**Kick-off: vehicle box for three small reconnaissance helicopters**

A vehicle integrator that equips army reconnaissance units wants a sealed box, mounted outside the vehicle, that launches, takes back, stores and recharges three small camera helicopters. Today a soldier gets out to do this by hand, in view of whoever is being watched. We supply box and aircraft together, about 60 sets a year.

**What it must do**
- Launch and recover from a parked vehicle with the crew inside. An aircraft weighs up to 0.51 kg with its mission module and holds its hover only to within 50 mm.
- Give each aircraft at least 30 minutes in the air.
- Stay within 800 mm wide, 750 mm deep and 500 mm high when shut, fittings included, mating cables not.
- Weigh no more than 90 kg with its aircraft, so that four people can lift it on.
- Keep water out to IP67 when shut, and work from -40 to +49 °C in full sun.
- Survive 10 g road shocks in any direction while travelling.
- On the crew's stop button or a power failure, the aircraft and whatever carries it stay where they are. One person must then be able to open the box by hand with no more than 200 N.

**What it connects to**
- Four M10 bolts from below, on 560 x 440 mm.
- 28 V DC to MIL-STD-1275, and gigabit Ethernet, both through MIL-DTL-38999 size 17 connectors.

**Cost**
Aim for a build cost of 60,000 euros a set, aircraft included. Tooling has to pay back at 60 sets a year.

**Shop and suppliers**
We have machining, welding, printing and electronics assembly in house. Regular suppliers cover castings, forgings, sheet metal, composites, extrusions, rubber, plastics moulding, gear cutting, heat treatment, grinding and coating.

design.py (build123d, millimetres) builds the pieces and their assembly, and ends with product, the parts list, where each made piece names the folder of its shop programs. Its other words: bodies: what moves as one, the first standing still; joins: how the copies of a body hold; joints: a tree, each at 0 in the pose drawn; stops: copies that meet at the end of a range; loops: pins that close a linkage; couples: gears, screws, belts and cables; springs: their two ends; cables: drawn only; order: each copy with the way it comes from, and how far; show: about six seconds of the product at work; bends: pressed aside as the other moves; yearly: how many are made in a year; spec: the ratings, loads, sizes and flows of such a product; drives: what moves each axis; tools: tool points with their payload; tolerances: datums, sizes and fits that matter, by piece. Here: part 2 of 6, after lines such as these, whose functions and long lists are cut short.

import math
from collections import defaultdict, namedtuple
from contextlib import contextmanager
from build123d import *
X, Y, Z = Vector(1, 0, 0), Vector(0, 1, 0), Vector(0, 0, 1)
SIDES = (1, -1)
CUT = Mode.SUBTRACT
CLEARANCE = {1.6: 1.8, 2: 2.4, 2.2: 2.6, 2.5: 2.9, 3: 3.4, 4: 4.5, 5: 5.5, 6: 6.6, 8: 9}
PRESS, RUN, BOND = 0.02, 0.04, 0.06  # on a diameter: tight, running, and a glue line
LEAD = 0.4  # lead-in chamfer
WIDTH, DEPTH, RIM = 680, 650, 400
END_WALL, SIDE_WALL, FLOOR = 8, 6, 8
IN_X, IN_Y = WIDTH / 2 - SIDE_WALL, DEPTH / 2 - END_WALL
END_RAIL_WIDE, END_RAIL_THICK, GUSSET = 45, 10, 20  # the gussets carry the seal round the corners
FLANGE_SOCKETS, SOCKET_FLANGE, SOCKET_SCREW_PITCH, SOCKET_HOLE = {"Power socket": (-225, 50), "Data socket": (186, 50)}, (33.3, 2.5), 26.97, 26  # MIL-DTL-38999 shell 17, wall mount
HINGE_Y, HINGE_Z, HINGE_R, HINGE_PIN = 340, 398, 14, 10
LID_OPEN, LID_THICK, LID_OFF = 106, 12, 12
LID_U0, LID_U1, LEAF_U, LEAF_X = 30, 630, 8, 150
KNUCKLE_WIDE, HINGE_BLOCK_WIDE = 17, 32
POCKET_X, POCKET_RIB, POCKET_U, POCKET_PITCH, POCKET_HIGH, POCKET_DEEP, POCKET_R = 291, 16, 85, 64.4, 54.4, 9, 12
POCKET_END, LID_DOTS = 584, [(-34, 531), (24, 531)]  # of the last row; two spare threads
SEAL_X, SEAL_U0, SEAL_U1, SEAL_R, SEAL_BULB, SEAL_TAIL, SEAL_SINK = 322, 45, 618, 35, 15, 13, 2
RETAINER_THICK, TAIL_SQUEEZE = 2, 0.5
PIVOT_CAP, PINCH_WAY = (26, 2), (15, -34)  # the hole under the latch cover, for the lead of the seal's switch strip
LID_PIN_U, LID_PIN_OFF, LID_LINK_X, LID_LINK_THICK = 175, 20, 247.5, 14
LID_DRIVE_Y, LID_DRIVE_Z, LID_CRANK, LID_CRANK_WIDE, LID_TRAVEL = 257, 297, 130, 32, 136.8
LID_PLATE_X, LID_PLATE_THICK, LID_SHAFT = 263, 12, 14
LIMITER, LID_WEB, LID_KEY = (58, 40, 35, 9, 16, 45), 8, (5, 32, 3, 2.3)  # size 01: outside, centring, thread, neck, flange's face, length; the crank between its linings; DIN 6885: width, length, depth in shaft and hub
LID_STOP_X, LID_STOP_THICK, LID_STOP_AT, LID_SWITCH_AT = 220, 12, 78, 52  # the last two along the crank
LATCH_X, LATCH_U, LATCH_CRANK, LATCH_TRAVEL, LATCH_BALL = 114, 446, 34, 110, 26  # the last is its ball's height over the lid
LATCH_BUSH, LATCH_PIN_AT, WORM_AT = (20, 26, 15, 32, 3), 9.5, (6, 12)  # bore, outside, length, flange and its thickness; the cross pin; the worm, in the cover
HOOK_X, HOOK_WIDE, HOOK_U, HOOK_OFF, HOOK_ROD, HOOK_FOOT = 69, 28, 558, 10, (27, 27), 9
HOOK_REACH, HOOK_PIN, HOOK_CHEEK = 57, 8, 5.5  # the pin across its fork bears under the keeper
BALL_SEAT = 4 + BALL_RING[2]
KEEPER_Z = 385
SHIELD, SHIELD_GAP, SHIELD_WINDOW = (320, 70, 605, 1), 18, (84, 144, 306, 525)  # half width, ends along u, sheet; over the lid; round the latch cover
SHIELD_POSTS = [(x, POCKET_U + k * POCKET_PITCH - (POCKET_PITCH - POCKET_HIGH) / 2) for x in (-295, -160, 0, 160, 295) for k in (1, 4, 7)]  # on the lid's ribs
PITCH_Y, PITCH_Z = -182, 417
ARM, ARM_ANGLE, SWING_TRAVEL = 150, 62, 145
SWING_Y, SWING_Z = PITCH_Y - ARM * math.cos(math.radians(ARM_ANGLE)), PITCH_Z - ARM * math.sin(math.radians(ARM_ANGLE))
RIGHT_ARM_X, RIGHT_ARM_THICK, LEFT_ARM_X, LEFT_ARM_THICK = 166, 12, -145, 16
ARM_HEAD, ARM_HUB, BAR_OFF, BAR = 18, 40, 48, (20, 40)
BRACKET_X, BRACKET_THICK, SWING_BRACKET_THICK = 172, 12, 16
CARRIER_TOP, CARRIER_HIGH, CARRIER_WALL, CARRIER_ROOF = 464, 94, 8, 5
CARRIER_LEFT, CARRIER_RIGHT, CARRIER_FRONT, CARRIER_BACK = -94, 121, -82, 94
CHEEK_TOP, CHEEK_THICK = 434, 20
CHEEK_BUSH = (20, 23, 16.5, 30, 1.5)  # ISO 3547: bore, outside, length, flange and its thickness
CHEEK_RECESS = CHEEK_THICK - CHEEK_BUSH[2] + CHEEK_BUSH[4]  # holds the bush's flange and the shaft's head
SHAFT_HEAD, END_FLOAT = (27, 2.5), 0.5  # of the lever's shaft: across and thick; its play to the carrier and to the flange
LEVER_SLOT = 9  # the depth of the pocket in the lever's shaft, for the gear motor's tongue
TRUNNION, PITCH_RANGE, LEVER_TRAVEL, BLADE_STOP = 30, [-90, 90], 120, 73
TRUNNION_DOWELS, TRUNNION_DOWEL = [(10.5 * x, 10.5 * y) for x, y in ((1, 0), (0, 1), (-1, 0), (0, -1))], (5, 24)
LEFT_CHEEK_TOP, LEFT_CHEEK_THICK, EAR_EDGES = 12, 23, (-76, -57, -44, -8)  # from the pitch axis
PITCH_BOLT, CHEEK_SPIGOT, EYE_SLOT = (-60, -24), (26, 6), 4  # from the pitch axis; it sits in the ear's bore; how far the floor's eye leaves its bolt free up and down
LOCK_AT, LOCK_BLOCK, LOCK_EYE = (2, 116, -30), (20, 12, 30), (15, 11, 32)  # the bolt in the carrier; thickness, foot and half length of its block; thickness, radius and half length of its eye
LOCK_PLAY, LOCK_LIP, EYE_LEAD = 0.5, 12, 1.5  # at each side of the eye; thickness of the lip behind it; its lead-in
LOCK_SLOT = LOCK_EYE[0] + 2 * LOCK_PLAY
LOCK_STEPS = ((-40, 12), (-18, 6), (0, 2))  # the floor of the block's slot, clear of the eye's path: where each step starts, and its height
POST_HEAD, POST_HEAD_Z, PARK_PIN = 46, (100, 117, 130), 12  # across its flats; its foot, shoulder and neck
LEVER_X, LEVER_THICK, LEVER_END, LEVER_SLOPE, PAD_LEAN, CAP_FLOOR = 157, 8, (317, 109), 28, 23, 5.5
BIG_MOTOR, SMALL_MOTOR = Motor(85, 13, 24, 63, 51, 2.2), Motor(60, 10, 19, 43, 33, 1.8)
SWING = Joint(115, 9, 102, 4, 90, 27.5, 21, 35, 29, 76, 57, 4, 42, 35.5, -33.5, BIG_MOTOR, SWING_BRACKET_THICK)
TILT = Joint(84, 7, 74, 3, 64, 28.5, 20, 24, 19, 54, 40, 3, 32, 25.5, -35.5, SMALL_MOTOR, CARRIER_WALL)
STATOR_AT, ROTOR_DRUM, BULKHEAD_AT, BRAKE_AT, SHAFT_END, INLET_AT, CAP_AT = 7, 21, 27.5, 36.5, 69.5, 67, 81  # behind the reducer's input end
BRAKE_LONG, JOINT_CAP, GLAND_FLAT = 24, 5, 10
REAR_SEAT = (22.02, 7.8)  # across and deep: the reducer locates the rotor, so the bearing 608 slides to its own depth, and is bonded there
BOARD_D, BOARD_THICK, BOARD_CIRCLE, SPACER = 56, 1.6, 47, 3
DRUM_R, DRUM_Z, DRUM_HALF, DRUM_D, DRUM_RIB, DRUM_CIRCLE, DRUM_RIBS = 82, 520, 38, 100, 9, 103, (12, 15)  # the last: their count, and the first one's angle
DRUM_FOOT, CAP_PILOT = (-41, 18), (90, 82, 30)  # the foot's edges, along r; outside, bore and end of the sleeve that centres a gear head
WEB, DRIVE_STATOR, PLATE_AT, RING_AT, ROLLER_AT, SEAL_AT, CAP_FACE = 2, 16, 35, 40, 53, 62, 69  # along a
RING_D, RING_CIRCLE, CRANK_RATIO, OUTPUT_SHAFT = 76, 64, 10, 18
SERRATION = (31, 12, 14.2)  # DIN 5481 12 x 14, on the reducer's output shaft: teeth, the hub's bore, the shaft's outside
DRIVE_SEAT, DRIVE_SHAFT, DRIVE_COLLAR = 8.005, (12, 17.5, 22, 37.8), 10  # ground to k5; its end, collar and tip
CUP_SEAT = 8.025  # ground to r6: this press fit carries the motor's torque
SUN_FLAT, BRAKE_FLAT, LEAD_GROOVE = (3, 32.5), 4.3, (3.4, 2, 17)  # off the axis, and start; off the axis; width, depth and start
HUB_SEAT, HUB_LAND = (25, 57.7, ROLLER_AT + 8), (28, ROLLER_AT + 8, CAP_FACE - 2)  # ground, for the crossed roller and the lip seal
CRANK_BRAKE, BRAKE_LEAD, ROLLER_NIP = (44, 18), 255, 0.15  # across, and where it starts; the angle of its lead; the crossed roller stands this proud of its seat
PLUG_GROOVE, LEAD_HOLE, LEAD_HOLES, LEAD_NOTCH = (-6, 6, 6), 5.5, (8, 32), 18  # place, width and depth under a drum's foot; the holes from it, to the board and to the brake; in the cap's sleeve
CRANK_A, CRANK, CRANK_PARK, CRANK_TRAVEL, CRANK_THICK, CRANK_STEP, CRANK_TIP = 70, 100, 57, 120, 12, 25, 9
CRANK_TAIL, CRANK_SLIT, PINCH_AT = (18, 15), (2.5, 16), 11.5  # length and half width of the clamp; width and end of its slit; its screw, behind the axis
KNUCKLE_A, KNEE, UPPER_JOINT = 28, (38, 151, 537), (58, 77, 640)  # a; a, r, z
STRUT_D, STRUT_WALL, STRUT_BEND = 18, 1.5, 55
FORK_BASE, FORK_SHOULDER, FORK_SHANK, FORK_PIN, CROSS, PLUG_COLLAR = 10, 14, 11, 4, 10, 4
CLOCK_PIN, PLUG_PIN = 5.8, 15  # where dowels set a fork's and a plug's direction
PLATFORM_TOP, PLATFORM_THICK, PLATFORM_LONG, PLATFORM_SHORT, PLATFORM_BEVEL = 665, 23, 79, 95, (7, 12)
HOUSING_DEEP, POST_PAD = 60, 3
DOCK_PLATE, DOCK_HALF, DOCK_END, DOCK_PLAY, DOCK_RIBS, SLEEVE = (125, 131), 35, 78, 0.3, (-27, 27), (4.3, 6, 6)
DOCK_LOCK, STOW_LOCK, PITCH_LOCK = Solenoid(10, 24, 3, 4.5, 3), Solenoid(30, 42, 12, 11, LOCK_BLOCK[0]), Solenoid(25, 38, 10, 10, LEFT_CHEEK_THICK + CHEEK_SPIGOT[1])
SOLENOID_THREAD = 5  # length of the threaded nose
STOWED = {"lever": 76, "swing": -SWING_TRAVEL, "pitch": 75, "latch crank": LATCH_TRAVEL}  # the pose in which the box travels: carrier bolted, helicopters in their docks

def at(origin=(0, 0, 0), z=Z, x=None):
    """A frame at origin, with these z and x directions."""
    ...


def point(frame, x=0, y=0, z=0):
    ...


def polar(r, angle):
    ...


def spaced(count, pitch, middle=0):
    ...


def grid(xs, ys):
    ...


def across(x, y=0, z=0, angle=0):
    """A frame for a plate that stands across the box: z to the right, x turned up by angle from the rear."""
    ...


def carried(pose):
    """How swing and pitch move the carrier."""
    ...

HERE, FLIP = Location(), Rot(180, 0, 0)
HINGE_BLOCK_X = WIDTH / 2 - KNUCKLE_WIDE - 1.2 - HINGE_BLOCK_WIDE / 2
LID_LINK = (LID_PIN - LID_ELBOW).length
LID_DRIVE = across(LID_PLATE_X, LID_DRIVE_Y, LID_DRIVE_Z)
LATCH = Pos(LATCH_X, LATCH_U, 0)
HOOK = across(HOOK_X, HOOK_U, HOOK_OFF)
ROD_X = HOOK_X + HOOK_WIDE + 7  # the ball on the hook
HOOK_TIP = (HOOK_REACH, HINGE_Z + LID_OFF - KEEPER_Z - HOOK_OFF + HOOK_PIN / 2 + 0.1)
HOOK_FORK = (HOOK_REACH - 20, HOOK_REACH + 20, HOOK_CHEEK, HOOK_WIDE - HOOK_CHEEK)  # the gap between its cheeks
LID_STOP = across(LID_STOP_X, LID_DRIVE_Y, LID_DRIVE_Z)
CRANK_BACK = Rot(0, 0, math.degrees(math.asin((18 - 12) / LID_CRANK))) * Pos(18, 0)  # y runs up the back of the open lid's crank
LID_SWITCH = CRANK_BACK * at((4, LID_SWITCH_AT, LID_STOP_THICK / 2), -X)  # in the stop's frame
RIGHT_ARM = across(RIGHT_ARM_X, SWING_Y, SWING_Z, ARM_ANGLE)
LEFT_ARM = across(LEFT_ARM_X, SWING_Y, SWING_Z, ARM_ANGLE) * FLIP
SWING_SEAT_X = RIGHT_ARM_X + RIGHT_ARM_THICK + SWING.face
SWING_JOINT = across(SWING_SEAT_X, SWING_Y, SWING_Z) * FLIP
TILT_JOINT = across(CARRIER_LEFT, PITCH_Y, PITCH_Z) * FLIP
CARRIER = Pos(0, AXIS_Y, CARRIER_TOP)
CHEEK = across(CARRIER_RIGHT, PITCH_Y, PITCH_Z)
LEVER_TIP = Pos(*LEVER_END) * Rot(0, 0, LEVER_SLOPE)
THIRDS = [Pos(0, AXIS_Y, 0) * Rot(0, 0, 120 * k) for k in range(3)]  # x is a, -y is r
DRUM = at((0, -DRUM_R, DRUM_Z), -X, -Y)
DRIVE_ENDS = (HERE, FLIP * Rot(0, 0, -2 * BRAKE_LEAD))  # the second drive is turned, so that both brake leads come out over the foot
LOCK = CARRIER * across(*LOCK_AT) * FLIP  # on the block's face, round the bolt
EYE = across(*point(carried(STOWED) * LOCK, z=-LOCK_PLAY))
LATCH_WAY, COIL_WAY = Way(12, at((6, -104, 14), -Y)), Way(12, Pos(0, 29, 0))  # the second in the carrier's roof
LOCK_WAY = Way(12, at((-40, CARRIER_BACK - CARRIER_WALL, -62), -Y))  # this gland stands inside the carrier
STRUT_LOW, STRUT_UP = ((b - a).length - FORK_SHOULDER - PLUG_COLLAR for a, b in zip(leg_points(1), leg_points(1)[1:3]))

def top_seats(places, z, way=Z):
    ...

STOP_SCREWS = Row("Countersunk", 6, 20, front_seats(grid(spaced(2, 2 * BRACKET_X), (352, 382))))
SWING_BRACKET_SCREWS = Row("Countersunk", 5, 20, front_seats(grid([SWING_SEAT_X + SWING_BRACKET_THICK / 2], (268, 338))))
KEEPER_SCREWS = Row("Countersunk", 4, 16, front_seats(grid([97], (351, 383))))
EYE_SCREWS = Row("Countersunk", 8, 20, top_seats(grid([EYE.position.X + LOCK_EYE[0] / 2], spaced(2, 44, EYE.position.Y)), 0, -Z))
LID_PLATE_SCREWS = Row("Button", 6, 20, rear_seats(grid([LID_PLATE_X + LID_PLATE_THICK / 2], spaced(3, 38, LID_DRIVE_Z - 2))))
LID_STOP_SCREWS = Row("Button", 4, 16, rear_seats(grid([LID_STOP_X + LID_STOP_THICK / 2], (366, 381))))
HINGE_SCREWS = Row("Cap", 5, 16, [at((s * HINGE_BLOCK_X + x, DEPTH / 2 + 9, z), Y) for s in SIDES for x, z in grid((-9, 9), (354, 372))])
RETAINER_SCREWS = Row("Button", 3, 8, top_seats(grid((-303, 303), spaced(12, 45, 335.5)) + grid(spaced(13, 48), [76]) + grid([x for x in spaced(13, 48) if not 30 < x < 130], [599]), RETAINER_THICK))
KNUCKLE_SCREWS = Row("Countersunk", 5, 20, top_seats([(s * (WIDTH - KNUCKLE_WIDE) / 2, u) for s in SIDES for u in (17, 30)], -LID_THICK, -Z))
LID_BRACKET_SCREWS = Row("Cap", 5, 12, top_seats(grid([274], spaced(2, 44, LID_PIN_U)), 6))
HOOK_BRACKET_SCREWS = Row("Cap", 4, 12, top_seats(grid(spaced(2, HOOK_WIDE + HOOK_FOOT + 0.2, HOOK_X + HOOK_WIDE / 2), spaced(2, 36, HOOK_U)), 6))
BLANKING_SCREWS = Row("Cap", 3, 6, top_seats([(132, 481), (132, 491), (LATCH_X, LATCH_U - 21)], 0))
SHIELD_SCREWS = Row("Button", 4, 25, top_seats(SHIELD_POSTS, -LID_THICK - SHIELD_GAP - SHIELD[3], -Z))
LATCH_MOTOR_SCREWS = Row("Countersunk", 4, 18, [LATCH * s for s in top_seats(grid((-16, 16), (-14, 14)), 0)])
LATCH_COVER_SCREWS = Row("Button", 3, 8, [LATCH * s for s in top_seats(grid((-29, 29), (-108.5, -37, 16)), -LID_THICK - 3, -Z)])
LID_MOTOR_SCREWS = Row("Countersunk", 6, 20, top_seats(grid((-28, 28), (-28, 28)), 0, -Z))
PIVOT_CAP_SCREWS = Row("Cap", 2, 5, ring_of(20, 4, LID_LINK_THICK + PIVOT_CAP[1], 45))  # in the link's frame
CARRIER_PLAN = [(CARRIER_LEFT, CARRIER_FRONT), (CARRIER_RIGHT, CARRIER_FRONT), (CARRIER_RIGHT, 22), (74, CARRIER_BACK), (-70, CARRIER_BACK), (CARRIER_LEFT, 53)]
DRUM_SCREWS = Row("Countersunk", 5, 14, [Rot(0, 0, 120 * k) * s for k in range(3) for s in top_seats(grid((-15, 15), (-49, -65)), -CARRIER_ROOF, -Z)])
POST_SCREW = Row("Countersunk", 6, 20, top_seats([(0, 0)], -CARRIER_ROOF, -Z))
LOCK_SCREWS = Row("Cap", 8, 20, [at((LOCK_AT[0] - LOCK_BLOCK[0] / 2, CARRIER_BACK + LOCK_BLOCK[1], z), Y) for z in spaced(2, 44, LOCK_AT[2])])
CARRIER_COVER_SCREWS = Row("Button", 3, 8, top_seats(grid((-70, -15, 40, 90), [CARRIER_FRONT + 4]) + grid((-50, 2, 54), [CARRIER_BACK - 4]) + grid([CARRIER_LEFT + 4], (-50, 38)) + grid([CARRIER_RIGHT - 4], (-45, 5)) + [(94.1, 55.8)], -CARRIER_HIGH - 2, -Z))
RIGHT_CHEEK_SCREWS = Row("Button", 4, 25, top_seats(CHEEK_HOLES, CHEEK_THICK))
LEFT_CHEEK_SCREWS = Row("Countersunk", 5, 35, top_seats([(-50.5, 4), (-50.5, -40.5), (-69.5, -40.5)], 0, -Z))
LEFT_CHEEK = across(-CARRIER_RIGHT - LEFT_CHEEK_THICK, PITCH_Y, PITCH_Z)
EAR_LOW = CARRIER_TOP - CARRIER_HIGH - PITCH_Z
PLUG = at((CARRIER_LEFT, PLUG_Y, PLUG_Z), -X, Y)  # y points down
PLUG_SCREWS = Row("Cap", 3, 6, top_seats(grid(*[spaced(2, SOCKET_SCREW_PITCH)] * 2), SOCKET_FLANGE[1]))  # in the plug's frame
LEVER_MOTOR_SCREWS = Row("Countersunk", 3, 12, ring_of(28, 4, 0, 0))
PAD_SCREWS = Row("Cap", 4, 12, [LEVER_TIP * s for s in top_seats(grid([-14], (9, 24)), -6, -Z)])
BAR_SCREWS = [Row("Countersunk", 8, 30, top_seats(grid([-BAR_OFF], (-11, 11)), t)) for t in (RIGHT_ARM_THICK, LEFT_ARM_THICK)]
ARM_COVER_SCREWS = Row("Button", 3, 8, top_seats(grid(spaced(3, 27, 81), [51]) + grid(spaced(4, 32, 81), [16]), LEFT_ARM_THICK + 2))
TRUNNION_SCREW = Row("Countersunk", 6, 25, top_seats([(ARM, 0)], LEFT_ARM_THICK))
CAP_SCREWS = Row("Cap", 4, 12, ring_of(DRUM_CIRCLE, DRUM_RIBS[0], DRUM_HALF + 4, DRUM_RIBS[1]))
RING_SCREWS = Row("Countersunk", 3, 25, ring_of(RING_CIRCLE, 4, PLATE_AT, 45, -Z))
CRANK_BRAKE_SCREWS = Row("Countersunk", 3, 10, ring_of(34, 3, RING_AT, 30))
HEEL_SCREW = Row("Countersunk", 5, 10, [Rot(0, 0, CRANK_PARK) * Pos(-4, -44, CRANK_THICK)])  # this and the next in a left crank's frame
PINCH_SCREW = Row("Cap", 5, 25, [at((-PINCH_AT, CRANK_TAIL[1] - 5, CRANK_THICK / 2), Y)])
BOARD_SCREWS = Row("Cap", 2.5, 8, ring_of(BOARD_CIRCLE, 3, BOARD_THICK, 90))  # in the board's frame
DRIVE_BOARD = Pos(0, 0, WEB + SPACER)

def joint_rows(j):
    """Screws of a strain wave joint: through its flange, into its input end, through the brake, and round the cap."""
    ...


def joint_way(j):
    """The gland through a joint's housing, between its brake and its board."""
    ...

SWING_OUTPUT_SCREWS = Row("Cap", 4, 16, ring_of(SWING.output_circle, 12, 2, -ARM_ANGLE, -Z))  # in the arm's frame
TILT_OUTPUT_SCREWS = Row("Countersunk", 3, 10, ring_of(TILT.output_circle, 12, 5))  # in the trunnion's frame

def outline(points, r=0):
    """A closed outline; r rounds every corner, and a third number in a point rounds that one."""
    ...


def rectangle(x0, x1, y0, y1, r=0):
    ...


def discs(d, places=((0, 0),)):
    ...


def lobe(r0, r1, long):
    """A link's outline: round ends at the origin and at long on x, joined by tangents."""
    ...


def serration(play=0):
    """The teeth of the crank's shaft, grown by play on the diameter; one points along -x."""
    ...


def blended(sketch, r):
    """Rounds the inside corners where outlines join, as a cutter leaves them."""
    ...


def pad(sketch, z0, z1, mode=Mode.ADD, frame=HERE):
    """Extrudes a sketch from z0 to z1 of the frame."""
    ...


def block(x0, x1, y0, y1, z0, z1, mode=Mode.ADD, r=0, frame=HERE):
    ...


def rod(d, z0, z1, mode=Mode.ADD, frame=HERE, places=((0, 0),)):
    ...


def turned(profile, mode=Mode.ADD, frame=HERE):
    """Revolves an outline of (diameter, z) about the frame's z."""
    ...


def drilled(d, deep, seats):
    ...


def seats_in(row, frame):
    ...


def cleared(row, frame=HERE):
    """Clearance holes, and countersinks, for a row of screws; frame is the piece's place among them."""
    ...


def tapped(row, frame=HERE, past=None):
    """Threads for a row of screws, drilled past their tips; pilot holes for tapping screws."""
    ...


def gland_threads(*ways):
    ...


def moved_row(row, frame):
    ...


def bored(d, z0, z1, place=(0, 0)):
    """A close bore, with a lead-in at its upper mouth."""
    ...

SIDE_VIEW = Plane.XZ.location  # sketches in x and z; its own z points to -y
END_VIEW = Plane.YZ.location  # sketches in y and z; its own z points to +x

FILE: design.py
# ================================================================ lid, hinges, lid drive and latch
def lid_pockets():
    """x0, x1, u0 and u1 of the pockets; lands stay under the link's bracket and the latch."""
    rib = POCKET_RIB / 2
    right = {1: [(rib, 252)], 5: [(rib, 82), (148, POCKET_X)], 6: [(rib, 124), (141, POCKET_X)], 7: [(rib, 52), (108, 125), (141, POCKET_X)]}
    return [(x0, x1, u, min(u + POCKET_HIGH, POCKET_END)) for k in range(8) for u in [POCKET_U + k * POCKET_PITCH] for x0, x1 in [(-POCKET_X, -rib), *right.get(k, [(rib, POCKET_X)])]]


def seal_line(out):
    """The seal's path, grown by out."""
    return rectangle(-SEAL_X - out, SEAL_X + out, SEAL_U0 - out, SEAL_U1 + out, SEAL_R + out)


def make_lid():
    half = WIDTH / 2
    right = [(LEAF_X, LID_U0, 8), (LEAF_X, LEAF_U, 3), (half, LEAF_U, 3), (half, LID_U1, 2), (230, LID_U1), (218, LID_U1 + 3), (182, LID_U1 + 3), (170, LID_U1)]
    with BuildPart() as lid:
        pad(outline(right + [(-p[0], *p[1:]) for p in reversed(right)]), -LID_THICK, 0)
        pad(seal_line(SEAL_BULB / 2 + 0.5) - seal_line(-SEAL_TAIL - 0.5), -SEAL_SINK, 0, CUT)
        for x0, x1, u0, u1 in lid_pockets():
            block(x0, x1, u0, u1, -POCKET_DEEP, 0, CUT, min(POCKET_R, (x1 - x0) / 2 - 0.5))
        for row in (RETAINER_SCREWS, LID_BRACKET_SCREWS, HOOK_BRACKET_SCREWS, LATCH_COVER_SCREWS, BLANKING_SCREWS, SHIELD_SCREWS):
            tapped(row)
        drilled(3, 6, top_seats(LID_DOTS, 0))
        cleared(KNUCKLE_SCREWS)
        cleared(LATCH_MOTOR_SCREWS)
        rod(LATCH_BUSH[1], -LID_THICK, 0, CUT, LATCH)
        rod(3.4, -LID_THICK, 0, CUT, LATCH, [PINCH_WAY])
    return lid.part


def make_sun_shield():
    """A light sheet with open air under it, which keeps nine tenths of the sun's heat off the dark lid."""
    half, u0, u1, thick = SHIELD
    with BuildPart() as shield:
        block(-half, half, u0, u1, 0, thick, r=12)
        block(*SHIELD_WINDOW, 0, thick, CUT, 8)
        rod(CLEARANCE[SHIELD_SCREWS.d], 0, thick, CUT, places=SHIELD_POSTS)
    return shield.part


def make_seal_retainer():
    with BuildPart() as retainer:
        pad(seal_line(-SEAL_BULB / 2 - 0.5), 0, RETAINER_THICK)
        block(-POCKET_X - 4, POCKET_X + 4, POCKET_U - 2, POCKET_U + 7 * POCKET_PITCH + POCKET_HIGH + 2, 0, RETAINER_THICK, CUT, POCKET_R)
        cleared(RETAINER_SCREWS)
    return retainer.part


HINGE_BLOCKS = [across(s * HINGE_BLOCK_X, HINGE_Y, HINGE_Z) for s in SIDES]
LID_KNUCKLES = [across(s * (WIDTH - KNUCKLE_WIDE) / 2, 0, LID_OFF) for s in SIDES]  # in the lid's frame


def make_hinge_block():
    wall, half = DEPTH / 2 - HINGE_Y, HINGE_BLOCK_WIDE / 2
    with BuildPart() as hinge:
        foot = outline([(wall, -52), (wall + 9, -52), (wall + 9, -18, 6), (6, -10), (0, 0), (wall, -6)])
        pad(blended(discs(2 * HINGE_R) + foot, 5.5), -half, half)
        rod(HINGE_PIN - PRESS, -half, half, CUT)
        cleared(HINGE_SCREWS, HINGE_BLOCKS[0])
    return hinge.part


def make_lid_knuckle():
    half = KNUCKLE_WIDE / 2
    with BuildPart() as knuckle:
        eye = discs(2 * HINGE_R) & rectangle(-HINGE_R - 1, HINGE_R + 1, -LID_OFF, HINGE_R + 1)
        pad(blended(eye + rectangle(0, 35, -LID_OFF, -3), 3.5), -half, half)
        rod(HINGE_PIN + 2, -half, half, CUT)
        tapped(KNUCKLE_SCREWS, LID_KNUCKLES[0])
    return knuckle.part


LID_BRACKET = across(LID_LINK_X + LID_LINK_THICK + 1.5, LID_PIN_U, LID_PIN_OFF)  # in the lid's frame


def make_lid_bracket():
    with BuildPart() as bracket:
        for eye, high in ((12, 18), (11, 26)):  # the eye steps down
            half = [(29, -LID_PIN_OFF, 0), (29, 6 - LID_PIN_OFF, 0), (eye, 6 - LID_PIN_OFF, 4), (eye, eye, eye - 0.5)]
            pad(outline(half + [(-x, y, r) for x, y, r in half[::-1]]), 0, high)
        rod(14, 25, 26, CUT)
        rod(6, 0, 26, CUT)
        cleared(LID_BRACKET_SCREWS, LID_BRACKET)
    return bracket.part


def make_lid_link():
    with BuildPart() as link:
        pad(lobe(13, 13, LID_LINK), 0, LID_LINK_THICK)
        for s, end in ((-1, 17), (1, LID_LINK - 17)):  # a slanted rib parts the pockets
            rib = LID_LINK / 2 + 2.5 * s
            pad(outline([(end, -9), (rib + 7, -9), (rib - 7, 9), (end, 9)], 5.5), 4, LID_LINK_THICK, CUT)
        for x in (0, LID_LINK):
            bored(10, 0, LID_LINK_THICK, (x, 0))
        tapped(PIVOT_CAP_SCREWS)
    return link.part


def make_pivot_cap():
    d, thick = PIVOT_CAP
    with BuildPart() as cap:
        turned([(14, 0), (d, 0), (d, thick), (14, thick)])
        cleared(PIVOT_CAP_SCREWS, Pos(0, 0, LID_LINK_THICK))
    return cap.part


def make_lid_crank():
    """Its web is squeezed between the slip hub's linings."""
    outside, centring = LIMITER[:2]
    with BuildPart() as crank:
        pad(lobe(18, 12, LID_CRANK) & rectangle(outside / 2 + 3, 2 * LID_CRANK, -20, 20), 0, LID_CRANK_WIDE - LID_WEB)
        pad(blended(discs(outside + 4) + lobe(18, 11, LID_CRANK), 8), LID_CRANK_WIDE - LID_WEB, LID_CRANK_WIDE)
        block(42, LID_CRANK - 20, -8, 8, 10, LID_CRANK_WIDE, CUT, 5.5)
        bored(centring + 0.02, 0, LID_CRANK_WIDE)
        rod(6, 0, LID_CRANK_WIDE, CUT, places=[(LID_CRANK, 0)])
    return crank.part


def make_lid_stop():
    """The open lid's crank lies against its pad, where a switch sees it."""
    wall = IN_Y - LID_DRIVE_Y
    face = [tuple(point(CRANK_BACK, x, y))[:2] for x, y in ((4, LID_STOP_AT + 11), (4, LID_SWITCH_AT - 9), (16, LID_SWITCH_AT - 9), (16, LID_SWITCH_AT + 10))]
    with BuildPart() as stop:
        pad(outline([(wall, face[0][1]), *face[:3], (*face[3], 3), (wall, face[3][1])]), 0, LID_STOP_THICK)
        drilled(8, 13, [LID_SWITCH])  # M8 x 1
        tapped(LID_STOP_SCREWS, LID_STOP)
    return stop.part


def make_lid_motor_plate():
    wall = IN_Y - LID_DRIVE_Y
    with BuildPart() as plate:
        pad(outline([(-40, -40, 10), (wall, -54), (wall, 50), (-40, 40, 10)]), 0, LID_PLATE_THICK)
        rod(26, 0, LID_PLATE_THICK, CUT)
        cleared(LID_MOTOR_SCREWS)
        tapped(LID_PLATE_SCREWS, LID_DRIVE)
    return plate.part


def make_latch_crank():
    """Its spigot runs in the lid's bronze bush, which takes the rod's whole push: the motor's shaft floats in the bore, and only turns the cross pin."""
    low, top, foot = LATCH_BUSH[4] + 0.5, LATCH_BALL - BALL_SEAT, 0.5 - LID_THICK
    with BuildPart() as crank:
        pad(lobe(12, 10, LATCH_CRANK), low, top - 4)
        rod(11, low, top, places=[(LATCH_CRANK, 0)])
        rod(LATCH_BUSH[0] - RUN, foot, low)
        rod(8.5, foot, top, CUT)
        rod(5, low, top, CUT, places=[(LATCH_CRANK, 0)])
        rod(3 - PRESS, -15, 15, CUT, Pos(0, 0, LATCH_PIN_AT) * SIDE_VIEW)
    return crank.part


def make_latch_hook():
    """The rod pushes 24 mm from the pivot, and the keeper 57."""
    (reach, tip), (x, y) = HOOK_TIP, HOOK_ROD
    with BuildPart() as hook:
        pad(outline([(-8, -8, 7.5), (8, -8, 7.5), (reach - 14, tip - 7, 6), (reach + 7, tip - 7, 6.5), (reach + 7, tip + 7, 6.5), (x + 4, y + 8, 8), (x - 7, y + 8, 8), (-8, 8, 7.5)]), 0, HOOK_WIDE)
        block(*HOOK_FORK, -y - 9, 0, CUT, 5.5, SIDE_VIEW)
        rod(9, 0, ROD_X - HOOK_X - BALL_SEAT, places=[HOOK_ROD])
        rod(5, 0, ROD_X - HOOK_X, CUT, places=[HOOK_ROD])
        rod(6.03, 0, HOOK_WIDE, CUT)
        rod(HOOK_PIN - PRESS, 0, HOOK_WIDE, CUT, places=[HOOK_TIP])
    return hook.part

def make_hook_bracket():
    left, right, back = HOOK_X - 0.2, HOOK_X + HOOK_WIDE + 0.2, HOOK_U - 23
    with BuildPart() as bracket:
        block(left - HOOK_FOOT, right + HOOK_FOOT, back, HOOK_U + 23, 0, 6, r=3)
        for x0 in (left - HOOK_FOOT, right):
            block(x0, x0 + HOOK_FOOT, HOOK_U - 9, HOOK_U + 9, 6, HOOK_OFF + 8, r=1)
        block(left, right, back + 7, HOOK_U + 40, 0, 6, CUT, 3.5)
        rod(6 - PRESS, -10, HOOK_WIDE + 10, CUT, HOOK)
        cleared(HOOK_BRACKET_SCREWS)
    return bracket.part


KEEPER = across(HOOK_X - 4, -IN_Y, KEEPER_Z)


def make_keeper():
    top = RIM - END_RAIL_THICK - KEEPER_Z
    with BuildPart() as keeper:
        pad(outline([(0, -40), (12, -40), (12, -14, 6), (26, 0, 6), (END_RAIL_WIDE + 1, 0, 2), (END_RAIL_WIDE + 1, top), (0, top)]), 0, 42)
        for z0, z1 in ((0, HOOK_CHEEK + 5), (HOOK_WIDE - HOOK_CHEEK + 3, 42)):  # its nose enters the hook's fork
            block(30, 2 * END_RAIL_WIDE, -10, 10, z0, z1, CUT)
        tapped(KEEPER_SCREWS, KEEPER)
    return keeper.part


def make_latch_cover():
    with BuildPart() as cover:
        block(-34, 34, -114, 33, 0, 3, r=6)
        block(-24, 24, -104, 33, 0, 27, r=7)
        block(-22, 22, -96, 21, 0, 25, CUT, 5.5)
        gland_threads(LATCH_WAY)
        drilled(12, 13, [RELEASE_PLUG])  # M12 x 1.5
        cleared(LATCH_COVER_SCREWS, LATCH_COVER)
    return cover.part


LATCH_COVER = LATCH * Pos(0, 0, -LID_THICK) * Rot(0, 180, 0)
RELEASE_PLUG = at((WORM_AT[0], 33, WORM_AT[1]), Y)  # without power, a hexagon key through here turns the worm and undoes the latch


# ================================================================ swing arm
def make_right_arm():
    t = RIGHT_ARM_THICK
    with BuildPart() as arm:
        tail = outline([(0, -ARM_HUB + 1), (0, ARM_HUB - 1), (-BAR_OFF - 11, 23, 4), (-BAR_OFF - 11, -23, 4)])
        pad(blended(lobe(ARM_HUB, ARM_HEAD, ARM) + tail, 10), 0, t)
        pad(outline([(46, -25), (124, -14), (124, 14), (46, 25)], 7), 0, 6, CUT)
        rod(SWING.shaft + 3, 0, t, CUT)
        rod(25, 0, t, CUT, places=[(ARM, 0)])
        rod(6.6, 0, t, CUT, places=[(ARM - 36, 0)])
        bored(28 - PRESS, 2, t, (ARM, 0))  # bearing 6902
        cleared(SWING_OUTPUT_SCREWS)
        drilled(8, 2, [seat * Pos(0, 0, 2) for seat in SWING_OUTPUT_SCREWS.seats])
        cleared(BAR_SCREWS[0])
    return arm.part


def make_left_arm():
    t = LEFT_ARM_THICK
    with BuildPart() as arm:
        pad(outline([(-BAR_OFF - 11, -23, 4), (22, -23, 20), (56, 12, 14), (104, 12, 14), (136, -18, 14), (ARM + 18, -18, 17), (ARM + 18, 16, 17), (122, 56, 25), (40, 56, 25), (8, 23, 14), (-BAR_OFF - 11, 23, 4)]), 0, t)
        pad(outline([(34, 20), (84, 20), (84, 46), (48, 46)], 6), 4, t, CUT)  # the arm bows round the plug's path
        eye = point(LEFT_ARM.inverse() * carried({"swing": 0, "pitch": STOWED["pitch"]}) * LEFT_CHEEK, *PITCH_BOLT)
        rod(PITCH_LOCK.bolt + 0.1, 0, t, CUT, places=[(eye.X, eye.Y)])  # takes the pitch lock's bolt
        bored(15 - PRESS, 0, t)
        rod(TRUNNION, 0, 3, CUT, places=[(ARM, 0)])
        rod(TRUNNION_DOWEL[0] - PRESS, 0, t, CUT, Pos(ARM, 0), TRUNNION_DOWELS)  # right through, so that the reamer reaches the trunnion
        tapped(ARM_COVER_SCREWS)
        cleared(TRUNNION_SCREW)
        cleared(BAR_SCREWS[1])
    return arm.part


def make_arm_cover():
    with BuildPart() as cover:
        pad(outline([(24, 12.5), (141, 12.5), (117, 55.5), (45, 55.5)], 5), 0, 2)
        cleared(ARM_COVER_SCREWS, Pos(0, 0, LEFT_ARM_THICK))
    return cover.part


BAR_LONG = RIGHT_ARM_X - LEFT_ARM_X
CROSS_BAR = RIGHT_ARM * Pos(-BAR_OFF, 0, -BAR_LONG)
HOOK_NOTCH = (-2, BAR[1] / 2 + 10, HOOK_X - LEFT_ARM_X - 6, HOOK_X - LEFT_ARM_X + HOOK_WIDE + 6)  # across and along the bar: the latch hook swings through here


def make_cross_bar():
    with BuildPart() as bar:
        block(-BAR[0] / 2, BAR[0] / 2, -BAR[1] / 2, BAR[1] / 2, 0, BAR_LONG)
        block(*HOOK_NOTCH, -BAR[0] / 2, 0, CUT, 5.5, END_VIEW)
        tapped(moved_row(BAR_SCREWS[0], RIGHT_ARM), CROSS_BAR)
        tapped(moved_row(BAR_SCREWS[1], LEFT_ARM), CROSS_BAR)
    return bar.part


SWING_BRACKET = across(SWING_SEAT_X, SWING_Y, SWING_Z)
LEFT_BRACKET = across(-BRACKET_X + BRACKET_THICK / 2, SWING_Y, SWING_Z) * FLIP
ARM_STOP = across(BRACKET_X - BRACKET_THICK / 2, SWING_Y, SWING_Z)
WALL_OFF = -IN_Y - SWING_Y  # the front wall, from the swing axis


def make_swing_bracket():
    with BuildPart() as bracket:
        pad(outline([(WALL_OFF, -60), (60, -60, 55), (60, 62, 55), (WALL_OFF, 62)]), 0, SWING_BRACKET_THICK)
        bored(SWING.body + 0.02, 0, SWING_BRACKET_THICK)
        cleared(moved_row(joint_rows(SWING)[0], SWING_JOINT), SWING_BRACKET)
        tapped(SWING_BRACKET_SCREWS, SWING_BRACKET)
    return bracket.part


def make_left_bracket():
    with BuildPart() as bracket:
        pad(outline([(WALL_OFF, 22, 0), (24, 22, 22), (24, -22, 20), (WALL_OFF + 24, -104, 6), (WALL_OFF, -104)]), 0, BRACKET_THICK)
        rod(25, 0, BRACKET_THICK, CUT)
        bored(28 - PRESS, 2, BRACKET_THICK)  # bearing 6902
        tapped(STOP_SCREWS, LEFT_BRACKET)
    return bracket.part


STOP_FACE = Rot(0, 0, ARM_ANGLE - math.degrees(math.asin((ARM_HUB - ARM_HEAD) / ARM))) * Pos(85, ARM_HUB + 4.3)  # along the arm's front edge


def make_arm_stop():
    face = [tuple(point(STOP_FACE, x))[:2] for x in (-11, 11)]
    with BuildPart() as stop:
        pad(outline([(WALL_OFF, 60), (WALL_OFF + 22, 60), *face, (face[1][0] - 4, 104), (WALL_OFF, 104)]), 0, BRACKET_THICK)
        tapped(STOP_SCREWS, ARM_STOP)
    return stop.part


def make_stop_pad():
    with BuildPart() as buffer:
        block(-10, 10, -6, 6, 0, 4)
    return buffer.part


def make_stub_axle():
    out = BRACKET_X - BRACKET_THICK / 2 + LEFT_ARM_X + 2  # to the bearing
    with BuildPart() as axle:
        turned([(0, 0), (14, 0), (15, 1), (15, LEFT_ARM_THICK), (19, LEFT_ARM_THICK), (19, out), (15, out), (15, out + 6.6), (14.2, out + 7), (0, out + 7)])
        rod(5, out - 8, out + 7, CUT)
    return axle.part


def joint_housing(j):
    """Carries the reducer's pilot, the stator, the rear bearing and the brake."""
    m, end, outside = j.motor, j.input_end, j.motor.outside + 12
    top, low, mouth = -j.wall, end - CAP_AT, end - BULKHEAD_AT
    seat, floor = REAR_SEAT[0], mouth - REAR_SEAT[1]
    turned([(j.body + RUN + 1, top), (j.flange - 2, top), (j.flange - 2, top - 12), (outside, top - 12), (outside, low), (m.outside + 1, low), (m.outside, low + 0.5), (m.outside, end - BRAKE_AT),
            (18, end - BRAKE_AT), (18, floor), (seat, floor), (seat, mouth - LEAD), (seat + 2 * LEAD, mouth), (m.outside - 2.4, mouth),
            (m.outside - 2.4, end - STATOR_AT - m.stack), (m.outside + BOND, end - STATOR_AT - m.stack), (m.outside + BOND, -j.deep - 2), (j.body + RUN, -j.deep - 2), (j.body + RUN, top - 0.5)])
    flange, _, brake, cap = joint_rows(j)
    tapped(flange, past=5)
    tapped(brake, past=4)
    tapped(cap)
    rod(6, end - BRAKE_AT, end - BULKHEAD_AT, CUT, places=[(0, 24)])  # way for the motor's leads
    block(low - end + INLET_AT - 1, GLAND_FLAT, -20, 20, 0, 5, CUT, frame=joint_way(j).seat)  # flat for the gland
    gland_threads(joint_way(j))


def joint_shaft(j):
    m, end, collar = j.motor, j.input_end, max(j.input, j.motor.bore) + 5
    tip = end - SHAFT_END
    turned([(0, end), (j.input + 0.02, end), (j.input + 0.02, end + 2), (collar, end + 2), (collar, end - STATOR_AT + 2), (m.bore - BOND, end - STATOR_AT + 2), (m.bore - BOND, end - ROTOR_DRUM + 0.5),
            (m.bore - 1, end - ROTOR_DRUM), (11, end - ROTOR_DRUM), (11, end - BULKHEAD_AT), (8, end - BULKHEAD_AT), (8, tip + LEAD), (7.2, tip), (0, tip)])
    block(3.5, 5, -5, 5, tip, end - BRAKE_AT - 1, CUT)  # flat for the brake's hub
    cleared(joint_rows(j)[1])


def joint_cap(j):
    d = j.motor.outside
    turned([(0, -JOINT_CAP), (d + 11, -JOINT_CAP), (d + 12, 0.5 - JOINT_CAP), (d + 12, 0), (d - RUN, 0), (d - RUN, 1.5), (d - 1, 2), (0, 2)])
    cleared(joint_rows(j)[3], Pos(0, 0, j.input_end - CAP_AT))
    tapped(BOARD_SCREWS, Pos(0, 0, -2 - SPACER))


def make_swing_housing():
    with BuildPart() as housing:
        joint_housing(SWING)
    return housing.part


def make_pitch_housing():
    with BuildPart() as housing:
        joint_housing(TILT)
    return housing.part


def make_swing_rotor_shaft():
    with BuildPart() as shaft:
        joint_shaft(SWING)
    return shaft.part


def make_pitch_rotor_shaft():
    with BuildPart() as shaft:
        joint_shaft(TILT)
    return shaft.part


def make_swing_cap():
    with BuildPart() as cap:
        joint_cap(SWING)
    return cap.part


def make_pitch_cap():
    with BuildPart() as cap:
        joint_cap(TILT)
    return cap.part


TRUNNION_LONG = CARRIER_LEFT - TILT.face - LEFT_ARM_X + 3


def make_trunnion():
    with BuildPart() as trunnion:
        turned([(0, 1.5), (TILT.shaft + 2, 1.5), (TILT.shaft + 2, 0), (52, 0), (52, 5), (TRUNNION - RUN, 5), (TRUNNION - RUN, TRUNNION_LONG - LEAD), (TRUNNION - 1, TRUNNION_LONG), (0, TRUNNION_LONG)])
        cleared(TILT_OUTPUT_SCREWS)
        rod(6, TRUNNION_LONG - 16, TRUNNION_LONG, CUT)
        rod(TRUNNION_DOWEL[0] - PRESS, TRUNNION_LONG - 13, TRUNNION_LONG, CUT, frame=Rot(0, 0, -ARM_ANGLE), places=TRUNNION_DOWELS)
    return trunnion.part


# ================================================================ carrier and lever
def make_carrier():
    low, shoulder = -CARRIER_HIGH, CHEEK_TOP - CARRIER_TOP
    plan = [(*p, r) for p, r in zip(CARRIER_PLAN, (3, 26, 20, 20, 20, 6))]
    inside = outline([(CARRIER_LEFT + 8, CARRIER_FRONT + 8), (CARRIER_RIGHT - 8, CARRIER_FRONT + 8), (CARRIER_RIGHT - 8, 19.6), (69.7, CARRIER_BACK - 8), (-65.4, CARRIER_BACK - 8), (CARRIER_LEFT + 8, 50.8)], 18)
    with BuildPart() as carrier:
        pad(outline(plan), low, 0)
        pad(outline([(CARRIER_RIGHT - 24, 0), (CARRIER_RIGHT, shoulder), (CARRIER_RIGHT + 5, shoulder), (CARRIER_RIGHT + 5, 0)]), -100, 100, CUT, SIDE_VIEW)
        ear, (front, rib, back, foot) = CARRIER.inverse() * across(-CARRIER_RIGHT, PITCH_Y, PITCH_Z), EAR_EDGES
        block(front, back, EAR_LOW, foot, 0, CARRIER_RIGHT + CARRIER_LEFT + 4, frame=ear)  # ear for the left cheek
        pad(outline([(front, EAR_LOW), (back, EAR_LOW), (back, LEFT_CHEEK_TOP), (rib, LEFT_CHEEK_TOP), (rib, foot, 7.5), (front, foot)]), 0, CARRIER_RIGHT + CARRIER_LEFT + 1, frame=ear)
        pad(inside, low, -27, CUT)
        pad(blended(inside & rectangle(-120, 88, -74.5, 86.5, 18), -12), low, -CARRIER_ROOF, CUT)
        bored_at = CARRIER.inverse() * TILT_JOINT
        rod(TILT.body + 0.02, -CARRIER_WALL - 1, 0, CUT, bored_at)
        drilled(CLEARANCE[3], CARRIER_WALL + TILT.flange_thick + 0.5, [bored_at * s for s in joint_rows(TILT)[0].seats])
        drilled(SOCKET_HOLE, 22, [CARRIER.inverse() * PLUG])
        tapped(moved_row(PLUG_SCREWS, PLUG), CARRIER)
        rod(CHEEK_SPIGOT[0], 0, CHEEK_SPIGOT[1] + PITCH_LOCK.long + 2, CUT, ear, [PITCH_BOLT])
        cheek = CARRIER.inverse() * CHEEK
        rod(18, -CARRIER_WALL - 1, 0, CUT, cheek)
        cleared(moved_row(LEVER_MOTOR_SCREWS, cheek))
        tapped(moved_row(RIGHT_CHEEK_SCREWS, cheek), past=5)
        tapped(moved_row(LEFT_CHEEK_SCREWS, LEFT_CHEEK), CARRIER)
        cleared(DRUM_SCREWS)
        drilled(CLEARANCE[6], CARRIER_ROOF, [HERE])
        cleared(POST_SCREW)
        tapped(CARRIER_COVER_SCREWS)
        rod(10, -CARRIER_ROOF, 0, CUT, places=[polar(58, 120 * k - 90) for k in range(3)])  # cable ways, under the drums' feet
        tapped(LOCK_SCREWS)
        gland_threads(COIL_WAY, LOCK_WAY)
    return carrier.part


def make_carrier_cover():
    with BuildPart() as cover:
        pad(outline([(*p, r) for p, r in zip(CARRIER_PLAN, (3, 26, 20, 20, 20, 6))]), 0, 2)
        cleared(CARRIER_COVER_SCREWS, Pos(0, 0, -CARRIER_HIGH - 2))
        rod(4, 0, 2, CUT, places=grid((-40, 40), [CARRIER_BACK - 11]))  # drains, low in both poses
    return cover.part


def make_cheek():
    top, seat, recess = CHEEK_TOP - PITCH_Z, CHEEK_BUSH[1] - PRESS, CHEEK_BUSH[3] + 1.5
    with BuildPart() as cheek:
        pad(outline([(-56, top, 1), (17, top, 16), (17, -24, 16), (-68, -24, 3)]), 0, CHEEK_THICK)
        # A plain bush holds the lever's shaft square, as the carrier's right trunnion, and bears the road's shocks
        turned([(0, 0), (recess, 0), (recess, CHEEK_RECESS), (seat + 2 * LEAD, CHEEK_RECESS), (seat, CHEEK_RECESS + LEAD), (seat, CHEEK_THICK), (0, CHEEK_THICK)], CUT)
        cleared(RIGHT_CHEEK_SCREWS)
    return cheek.part


def make_left_cheek():
    """Guides the bolt that pins the stowed carrier to the left arm, so that road shocks go round the pitch reducer."""
    (front, _, back, foot), (spigot, long), t = EAR_EDGES, CHEEK_SPIGOT, LEFT_CHEEK_THICK
    with BuildPart() as cheek:
        pad(outline([(-57.5, LEFT_CHEEK_TOP, 1), (back, LEFT_CHEEK_TOP, 1), (back, EAR_LOW, 3), (front, EAR_LOW, 3), (front, foot - 6, 5), (-64, foot - 1, 5.5)]), 0, t)
        rod(spigot - RUN, t, t + long, places=[PITCH_BOLT])
        rod(PITCH_LOCK.bolt + 0.03, 0, t + long, CUT, places=[PITCH_BOLT])
        rod(16, t + long - SOLENOID_THREAD - 5, t + long, CUT, places=[PITCH_BOLT])  # M16 x 1.5, for the solenoid's nose
        cleared(LEFT_CHEEK_SCREWS)
    return cheek.part


def make_post():
    top, half, (foot, shoulder, neck) = PLATFORM_TOP - HOUSING_DEEP - POST_PAD - CARRIER_TOP, POST_HEAD / 2, POST_HEAD_Z
    with BuildPart() as post:
        turned([(0, 0), (30, 0), (30, foot), (56, foot), (56, shoulder), (30, neck), (30, top), (PARK_PIN, top), (PARK_PIN, top + 7), (PARK_PIN - 4, top + 9), (0, top + 9)])
        block(-half, half, -half, half, 0, top + 9, Mode.INTERSECT)
        tapped(POST_SCREW)
    return post.part


def make_lock_block():
    """Guides the bolt that ties the stowed carrier to the floor, fore and aft, so that road shocks go round the swing reducer.
    Its slot straddles the floor's eye, and takes side shocks off the arms."""
    (thick, foot, half), wall = LOCK_BLOCK, CARRIER_BACK - LOCK_AT[1]
    with BuildPart() as guide:
        side = [(wall, half), (wall + foot, half, 1), (wall + foot, 14, 2), (14, 14, 13)]
        pad(outline(side + [(x, -y, *r) for x, y, *r in reversed(side)]), 0, thick)
        pad(outline([(wall, -half), (0, -half, 8), (0, half, 8), (wall, half)]), -LOCK_SLOT - LOCK_LIP, 0)
        for start, high in LOCK_STEPS:
            block(start, 2 * half, -LOCK_SLOT, 0, wall + high, 0, CUT, 5.5, across(0))
        rod(STOW_LOCK.bolt + 0.03, 0, thick, CUT)
        rod(20, thick - SOLENOID_THREAD - 5, thick, CUT)  # M20 x 1.5, for the solenoid's nose
        cleared(moved_row(LOCK_SCREWS, CARRIER), LOCK)
    return guide.part


def make_lock_eye():
    (thick, r, half), floor = LOCK_EYE, FLOOR - EYE.position.Z
    with BuildPart() as eye:
        pad(outline([(-half, floor), (half, floor), (half, floor + 18, 3), (r - 4, r + EYE_SLOT / 2, 9), (4 - r, r + EYE_SLOT / 2, 9), (-half, floor + 18, 3)]), 0, thick)
        chamfer(eye.edges().filter_by(Axis.Z, reverse=True) - eye.edges().group_by(Axis.Y)[0], EYE_LEAD)
        pad(lobe(*[STOW_LOCK.bolt / 2 + 0.05] * 2, EYE_SLOT), 0, thick, CUT, Rot(0, 0, 90) * Pos(-EYE_SLOT / 2, 0))  # a slot: the floor is stiff only in its own plane
        tapped(EYE_SCREWS, EYE)
    return eye.part


def make_post_pad():
    with BuildPart() as buffer:
        rod(30, 0, POST_PAD)
        rod(PARK_PIN + 1, 0, POST_PAD, CUT)
    return buffer.part


def make_lever_shaft():
    """Goes through the cheek's bush from behind; its head passes sideways shocks on to the right arm."""
    cheek, lever, end = CHEEK_THICK + END_FLOAT, LEVER_X - CARRIER_RIGHT, RIGHT_ARM_X + 9 - CARRIER_RIGHT
    journal, head, neck = CHEEK_BUSH[0] - RUN, SHAFT_HEAD[0], END_FLOAT + SHAFT_HEAD[1]
    with BuildPart() as shaft:
        turned([(0, END_FLOAT), (head, END_FLOAT), (head, neck), (journal, neck), (journal, cheek), (19, cheek + 1), (19, lever), (15, lever), (15, end - LEAD), (14.2, end), (0, end)])
        block(-2.05, 2.05, -6, 6, END_FLOAT, END_FLOAT + LEVER_SLOT, CUT, 1.8)  # takes the gear motor's tongue
        rod(5, end - 11, end, CUT)
        rod(4 - PRESS, -10, 10, CUT, Pos(0, 0, lever + LEVER_THICK / 2) * SIDE_VIEW)
    return shaft.part


def make_shaft_cap():
    """Clamps the outer bearing's inner ring, and covers the bearing."""
    cover = RIGHT_ARM_THICK - 9 + 0.5
    with BuildPart() as cap:
        turned([(CLEARANCE[5], 0), (19, 0), (19, cover), (32, cover), (32, 9), (30, 10), (12, 10), (12, CAP_FLOOR), (CLEARANCE[5], CAP_FLOOR)])
    return cap.part


def make_lever():
    end = [tuple(point(LEVER_TIP, 0, y))[:2] for y in (0, 32)]
    with BuildPart() as lever:
        pad(outline([(-18, -18, 17), (121, -12, 40), (162, 15, 60), *end, (262, 129, 40), (107, 38, 60), (46, 15, 60), (-18, 18, 17)]), 0, LEVER_THICK)
        pad(outline([(30, -10), (118, -4), (158, 22), (282, 97), (268, 121), (247, 111), (110, 29), (52, 10), (30, 10)], 6), 0, 4, CUT)
        bored(15.02, 0, LEVER_THICK)
        rod(4.03, -20, 20, CUT, Pos(0, 0, LEVER_THICK / 2) * SIDE_VIEW)
        tapped(PAD_SCREWS, past=5)
    return lever.part


def make_lever_pad():
    """Stops the main blades in line with the boom; it leans in over the nose."""
    blade = Pos(0, 0, 4) * Rot(-PAD_LEAN, 0, 0)
    with BuildPart() as paddle:
        block(-22, 6, 2, 31, -6, 0, r=3)
        block(0.2, 56, 0, 80, -12, 4, frame=blade)
        pad(outline([(2, -6), (31, -6), (31, -18), (2, -8)]), 0.2, 12, frame=END_VIEW)
        for y in spaced(7, 10, 39):
            block(5, 51, y - 3.5, y + 3.5, -4, 4, CUT, frame=blade)
        block(-4, 60, 78, 87, -15, 8, frame=blade, r=2)
        drilled(SLEEVE[1] + BOND, SLEEVE[2], seats_in(PAD_SCREWS, LEVER_TIP))
    return paddle.part


# ================================================================ crank drives
def make_drum():
    foot, bore, mouth, (groove, wide, deep) = CARRIER_TOP - DRUM_Z, BIG_MOTOR.outside + BOND, CAP_PILOT[0] + 0.02, PLUG_GROOVE
    with BuildPart() as drum:
        with BuildSketch(Plane.XY.offset(-DRUM_HALF)) as section:
            Circle(DRUM_D / 2)
            with PolarLocations(DRUM_CIRCLE / 2, *DRUM_RIBS):
                Circle(DRUM_RIB / 2 - 0.05)
            add(rectangle(*DRUM_FOOT, foot, 0))
            fillet([v for v in section.vertices() if abs(math.hypot(v.X, v.Y) - DRUM_D / 2) < 0.01 and abs(v.Y) > 1], 5.5)
        extrude(amount=2 * DRUM_HALF)
        for end in DRIVE_ENDS:
            turned([(0, WEB), (bore - 3, WEB), (bore - 3, DRIVE_STATOR), (bore, DRIVE_STATOR), (bore, CAP_PILOT[2] - 1), (mouth, CAP_PILOT[2] - 1), (mouth, DRUM_HALF - 2.1),
                    (mouth + 4.2, DRUM_HALF), (0, DRUM_HALF)], CUT, end)  # the O-ring lies in the mouth
            tapped(moved_row(CAP_SCREWS, end))
            tapped(moved_row(BOARD_SCREWS, end * DRIVE_BOARD))
        tapped(moved_row(DRUM_SCREWS, CARRIER), THIRDS[0] * DRUM)
        drilled(10, -23 - foot, [at((58 - DRUM_R, foot, 0), -Y)])  # cable way, to a window in the web
        rod(12, -WEB, WEB, CUT, places=[(58 - DRUM_R, -23)])
        # Each brake's lead is drawn out here as its gear head goes in, and meets the board's lead at a plug in the groove
        pad(lobe(wide / 2, wide / 2, 2 * LEAD_HOLES[1]), 0, deep, CUT, at((groove, foot, -LEAD_HOLES[1]), Y, Z))
        drilled(LEAD_HOLE, 18, [at((groove, foot, s * a), -Y) for s, a in grid(SIDES, LEAD_HOLES)])
    return drum.part


def make_drum_cap():
    spigot, bore, end = CAP_PILOT[0] - 0.02, *CAP_PILOT[1:]
    with BuildPart() as cap:
        turned([(bore, PLATE_AT), (bore, end), (spigot - 1, end), (spigot, end + 0.5), (spigot, DRUM_HALF), (111, DRUM_HALF), (111, DRUM_HALF + 4), (94, DRUM_HALF + 4), (94, 57), (80, CAP_FACE),
                (41, CAP_FACE), (40, CAP_FACE - 0.5), (40, SEAL_AT), (37, SEAL_AT), (37, ROLLER_AT + 8), (41, ROLLER_AT + 8), (41, ROLLER_AT + ROLLER_NIP), (RING_D + RUN, ROLLER_AT + ROLLER_NIP), (RING_D + RUN, PLATE_AT + 2.5)])
        block(0, DRUM_D / 2, -LEAD_NOTCH / 2, LEAD_NOTCH / 2, end, PLATE_AT, CUT, frame=Rot(0, 0, BRAKE_LEAD))  # way for the brake's lead
        cleared(CAP_SCREWS)
        tapped(RING_SCREWS)
    return cap.part

def make_gear_plate():
    stop, (wide, deep, start) = DRIVE_SHAFT[2], LEAD_GROOVE
    with BuildPart() as plate:
        turned([(14, stop - 1), (21.2, stop - 1), (22, stop - 1 + LEAD), (22, PLATE_AT), (RING_D, PLATE_AT), (RING_D, RING_AT - LEAD), (RING_D - 0.8, RING_AT), (16.8, RING_AT), (16.02, RING_AT - LEAD), (16.02, stop), (14, stop)])
        block(start, RING_D, -wide / 2, wide / 2, PLATE_AT, PLATE_AT + deep, CUT, 1.5, Rot(0, 0, BRAKE_LEAD))  # way for the brake's lead
        cleared(RING_SCREWS)
        cleared(CRANK_BRAKE_SCREWS)
    return plate.part


def make_rotor_cup():
    """Its back stands 8.4 over the board, and the brake lies inside it."""
    d, (end, floor, *_), top = BIG_MOTOR.bore - BOND, DRIVE_SHAFT, DRIVE_STATOR + BIG_MOTOR.stack + 2
    with BuildPart() as cup:
        turned([(8 - PRESS, end + 0.5), (14, end + 0.5), (14, floor - 2.5), (d - 1, floor - 2.5), (d, floor - 2), (d, top), (d + 4, top), (d + 4, top + 1), (d - 5, top + 1), (d - 5, floor), (8.8, floor), (8 - PRESS, floor - LEAD)])
    return cup.part


def make_drive_shaft():
    d, (end, below, above, tip) = DRIVE_SEAT, DRIVE_SHAFT
    with BuildPart() as shaft:
        turned([(0, end), (7.2, end), (CUP_SEAT, end + LEAD), (CUP_SEAT, below), (DRIVE_COLLAR, below), (DRIVE_COLLAR, above), (d, above), (d, tip - LEAD), (7.2, tip), (0, tip)])
        block(SUN_FLAT[0], 5, -5, 5, SUN_FLAT[1], tip, CUT)
        block(BRAKE_FLAT, 6, -5, 5, below, above, CUT)  # flat for the brake's hub
    return shaft.part


def make_output_hub():
    """A sleeve that is pressed on the output shaft, against the crossed roller. Hardened and ground for the lip seal, which goes on over the taper (DIN 3760)."""
    (seat, start, shoulder), (land, _, end), bore = HUB_SEAT, HUB_LAND, OUTPUT_SHAFT - PRESS
    with BuildPart() as hub:
        turned([(bore + 2 * LEAD, start - LEAD), (seat - 2 * LEAD, start - LEAD), (seat, start), (seat, shoulder), (land, shoulder), (land, end), (25.3, CRANK_A), (bore, CRANK_A), (bore, start)])
    return hub.part


def crank_blank():
    """A left crank, with a plain bore and before it is slit."""
    tip, (tail, half) = CRANK_TIP - CRANK_STEP, CRANK_TAIL
    heel = [tuple(point(Rot(0, 0, CRANK_PARK), x, y))[:2] for x, y in ((-14.9, -52), (8, -52), (-14.9, 0), (-14.9, 10))]
    corner = heel[2][0] + (heel[3][0] - heel[2][0]) * (-half - heel[2][1]) / (heel[3][1] - heel[2][1])
    with BuildPart() as crank:
        pad(lobe(10, 10, CRANK) + outline([(CRANK, 9.9), (0, half), (-tail, half, 5), (-tail, -half, 5), (corner, -half, 5.5), (*heel[0], 4), (*heel[1], 6), (CRANK, -9.9)]), -CRANK_STEP, CRANK_THICK)
        pad(outline([(-20, 0), (50, 0), (82, -CRANK_STEP), (115, -CRANK_STEP), (115, tip), (87, tip), (51, CRANK_THICK), (-20, CRANK_THICK)]), -50, 50, Mode.INTERSECT, SIDE_VIEW)
        pad(outline([(7, 11), (47, -14), (47, 8)], 3.5), 4, CRANK_THICK, CUT)
        rod(SERRATION[1], 0, CRANK_THICK, CUT)
        drilled(9, 5, [PINCH_SCREW.seats[0] * Pos(0, 0, 5)])
        cleared(PINCH_SCREW._replace(long=half - 5))
        tapped(PINCH_SCREW)
        tapped(HEEL_SCREW, past=3)
        cleared(HEEL_SCREW._replace(long=0.5))
        rod(10, -CRANK_STEP, tip, CUT, places=[(CRANK, 0)])
    return crank.part


def make_left_crank():
    """The serration carries the torque, and the screw across the slit draws its play out."""
    wide, end = CRANK_SLIT
    with BuildPart() as crank:
        add(crank_blank())
        pad(outline(serration(RUN)), 0, CRANK_THICK, CUT)
        pad(lobe(wide / 2, wide / 2, end + CRANK_TAIL[0] + wide), 0, CRANK_THICK, CUT, Pos(-CRANK_TAIL[0] - wide, 0))
    return crank.part


def make_right_crank():
    with BuildPart() as crank:
        add(mirror(make_left_crank(), Plane.XZ, mode=Mode.PRIVATE))
    return crank.part


# ================================================================ struts and their joints
PLUG_SEAT = Pos(0, 0, -FORK_SHOULDER) * FLIP  # in a fork's frame
LOW_PLUG = Pos(0, 0, -STRUT_LOW - PLUG_COLLAR)  # in a strut's frame
KNUCKLE_REACH = CRANK_A - CRANK_STEP - 1 - KNUCKLE_A


def make_knuckle():
    end = KNUCKLE_REACH + CRANK_TIP + 1.15
    with BuildPart() as knuckle:
        turned([(0, -6), (7, -6), (CROSS, -4.5), (CROSS, KNUCKLE_REACH), (8 - RUN, KNUCKLE_REACH), (8 - RUN, end - LEAD), (7.2, end), (0, end)])
        rod(4, end - 10, end, CUT)
        rod(FORK_PIN - PRESS, -6, 6, CUT, END_VIEW)
    return knuckle.part


def make_fork():
    """Bronze, to run on stainless pins. Its pin lies along x at the origin, and its shank points down."""
    end, gap = -FORK_SHOULDER - FORK_SHANK - 0.1, CROSS / 2 + 0.1
    with BuildPart() as fork:
        turned([(0, end), (7.2, end), (8 - RUN, end + LEAD), (8 - RUN, -FORK_SHOULDER), (STRUT_D - 2, -FORK_SHOULDER), (STRUT_D, 1 - FORK_SHOULDER), (STRUT_D, 4), (0, 4)])
        block(-gap, gap, -10, 10, -FORK_BASE, 4, CUT)
        for s in SIDES:
            pad(outline([(s * 10, -FORK_BASE), (s * 4, -FORK_BASE), (s * 4, 1.7), (s * 1.7, 4), (s * 10, 4)]), -10, 10, CUT, END_VIEW)
        rod(FORK_PIN + 0.03, -10, 10, CUT, END_VIEW)
        rod(4, end, end + 10, CUT)
        rod(2 - PRESS, -FORK_SHOULDER, 3 - FORK_SHOULDER, CUT, places=[(CLOCK_PIN, 0)])
    return fork.part


def make_cross():
    half = CROSS / 2
    with BuildPart() as cross:
        block(-half, half, -half, half, -4, 4, r=1)
        rod(FORK_PIN - PRESS, -half, half, CUT, END_VIEW)
        rod(FORK_PIN - PRESS, -half, half, CUT, SIDE_VIEW)
    return cross.part


def make_strut_plug():
    spigot = STRUT_D - 2 * STRUT_WALL - 0.1
    with BuildPart() as plug:
        turned([(8.8, 0), (STRUT_D, 0), (STRUT_D + 1, 0.5), (STRUT_D + 1, PLUG_COLLAR), (spigot, PLUG_COLLAR), (spigot, 17.5), (spigot - 0.8, 18), (12.6, 18), (12.6, FORK_SHANK), (8.03, FORK_SHANK), (8.03, LEAD)])
        rod(2.05, 0, 3.5, CUT, places=[tuple(point(g.strut.inverse() * g.low, CLOCK_PIN))[:2] for g in LEGS[:2]])  # for a left and a right leg's fork
        rod(2 - PRESS, -10, 10, CUT, Pos(0, 0, PLUG_PIN) * END_VIEW)
    return plug.part
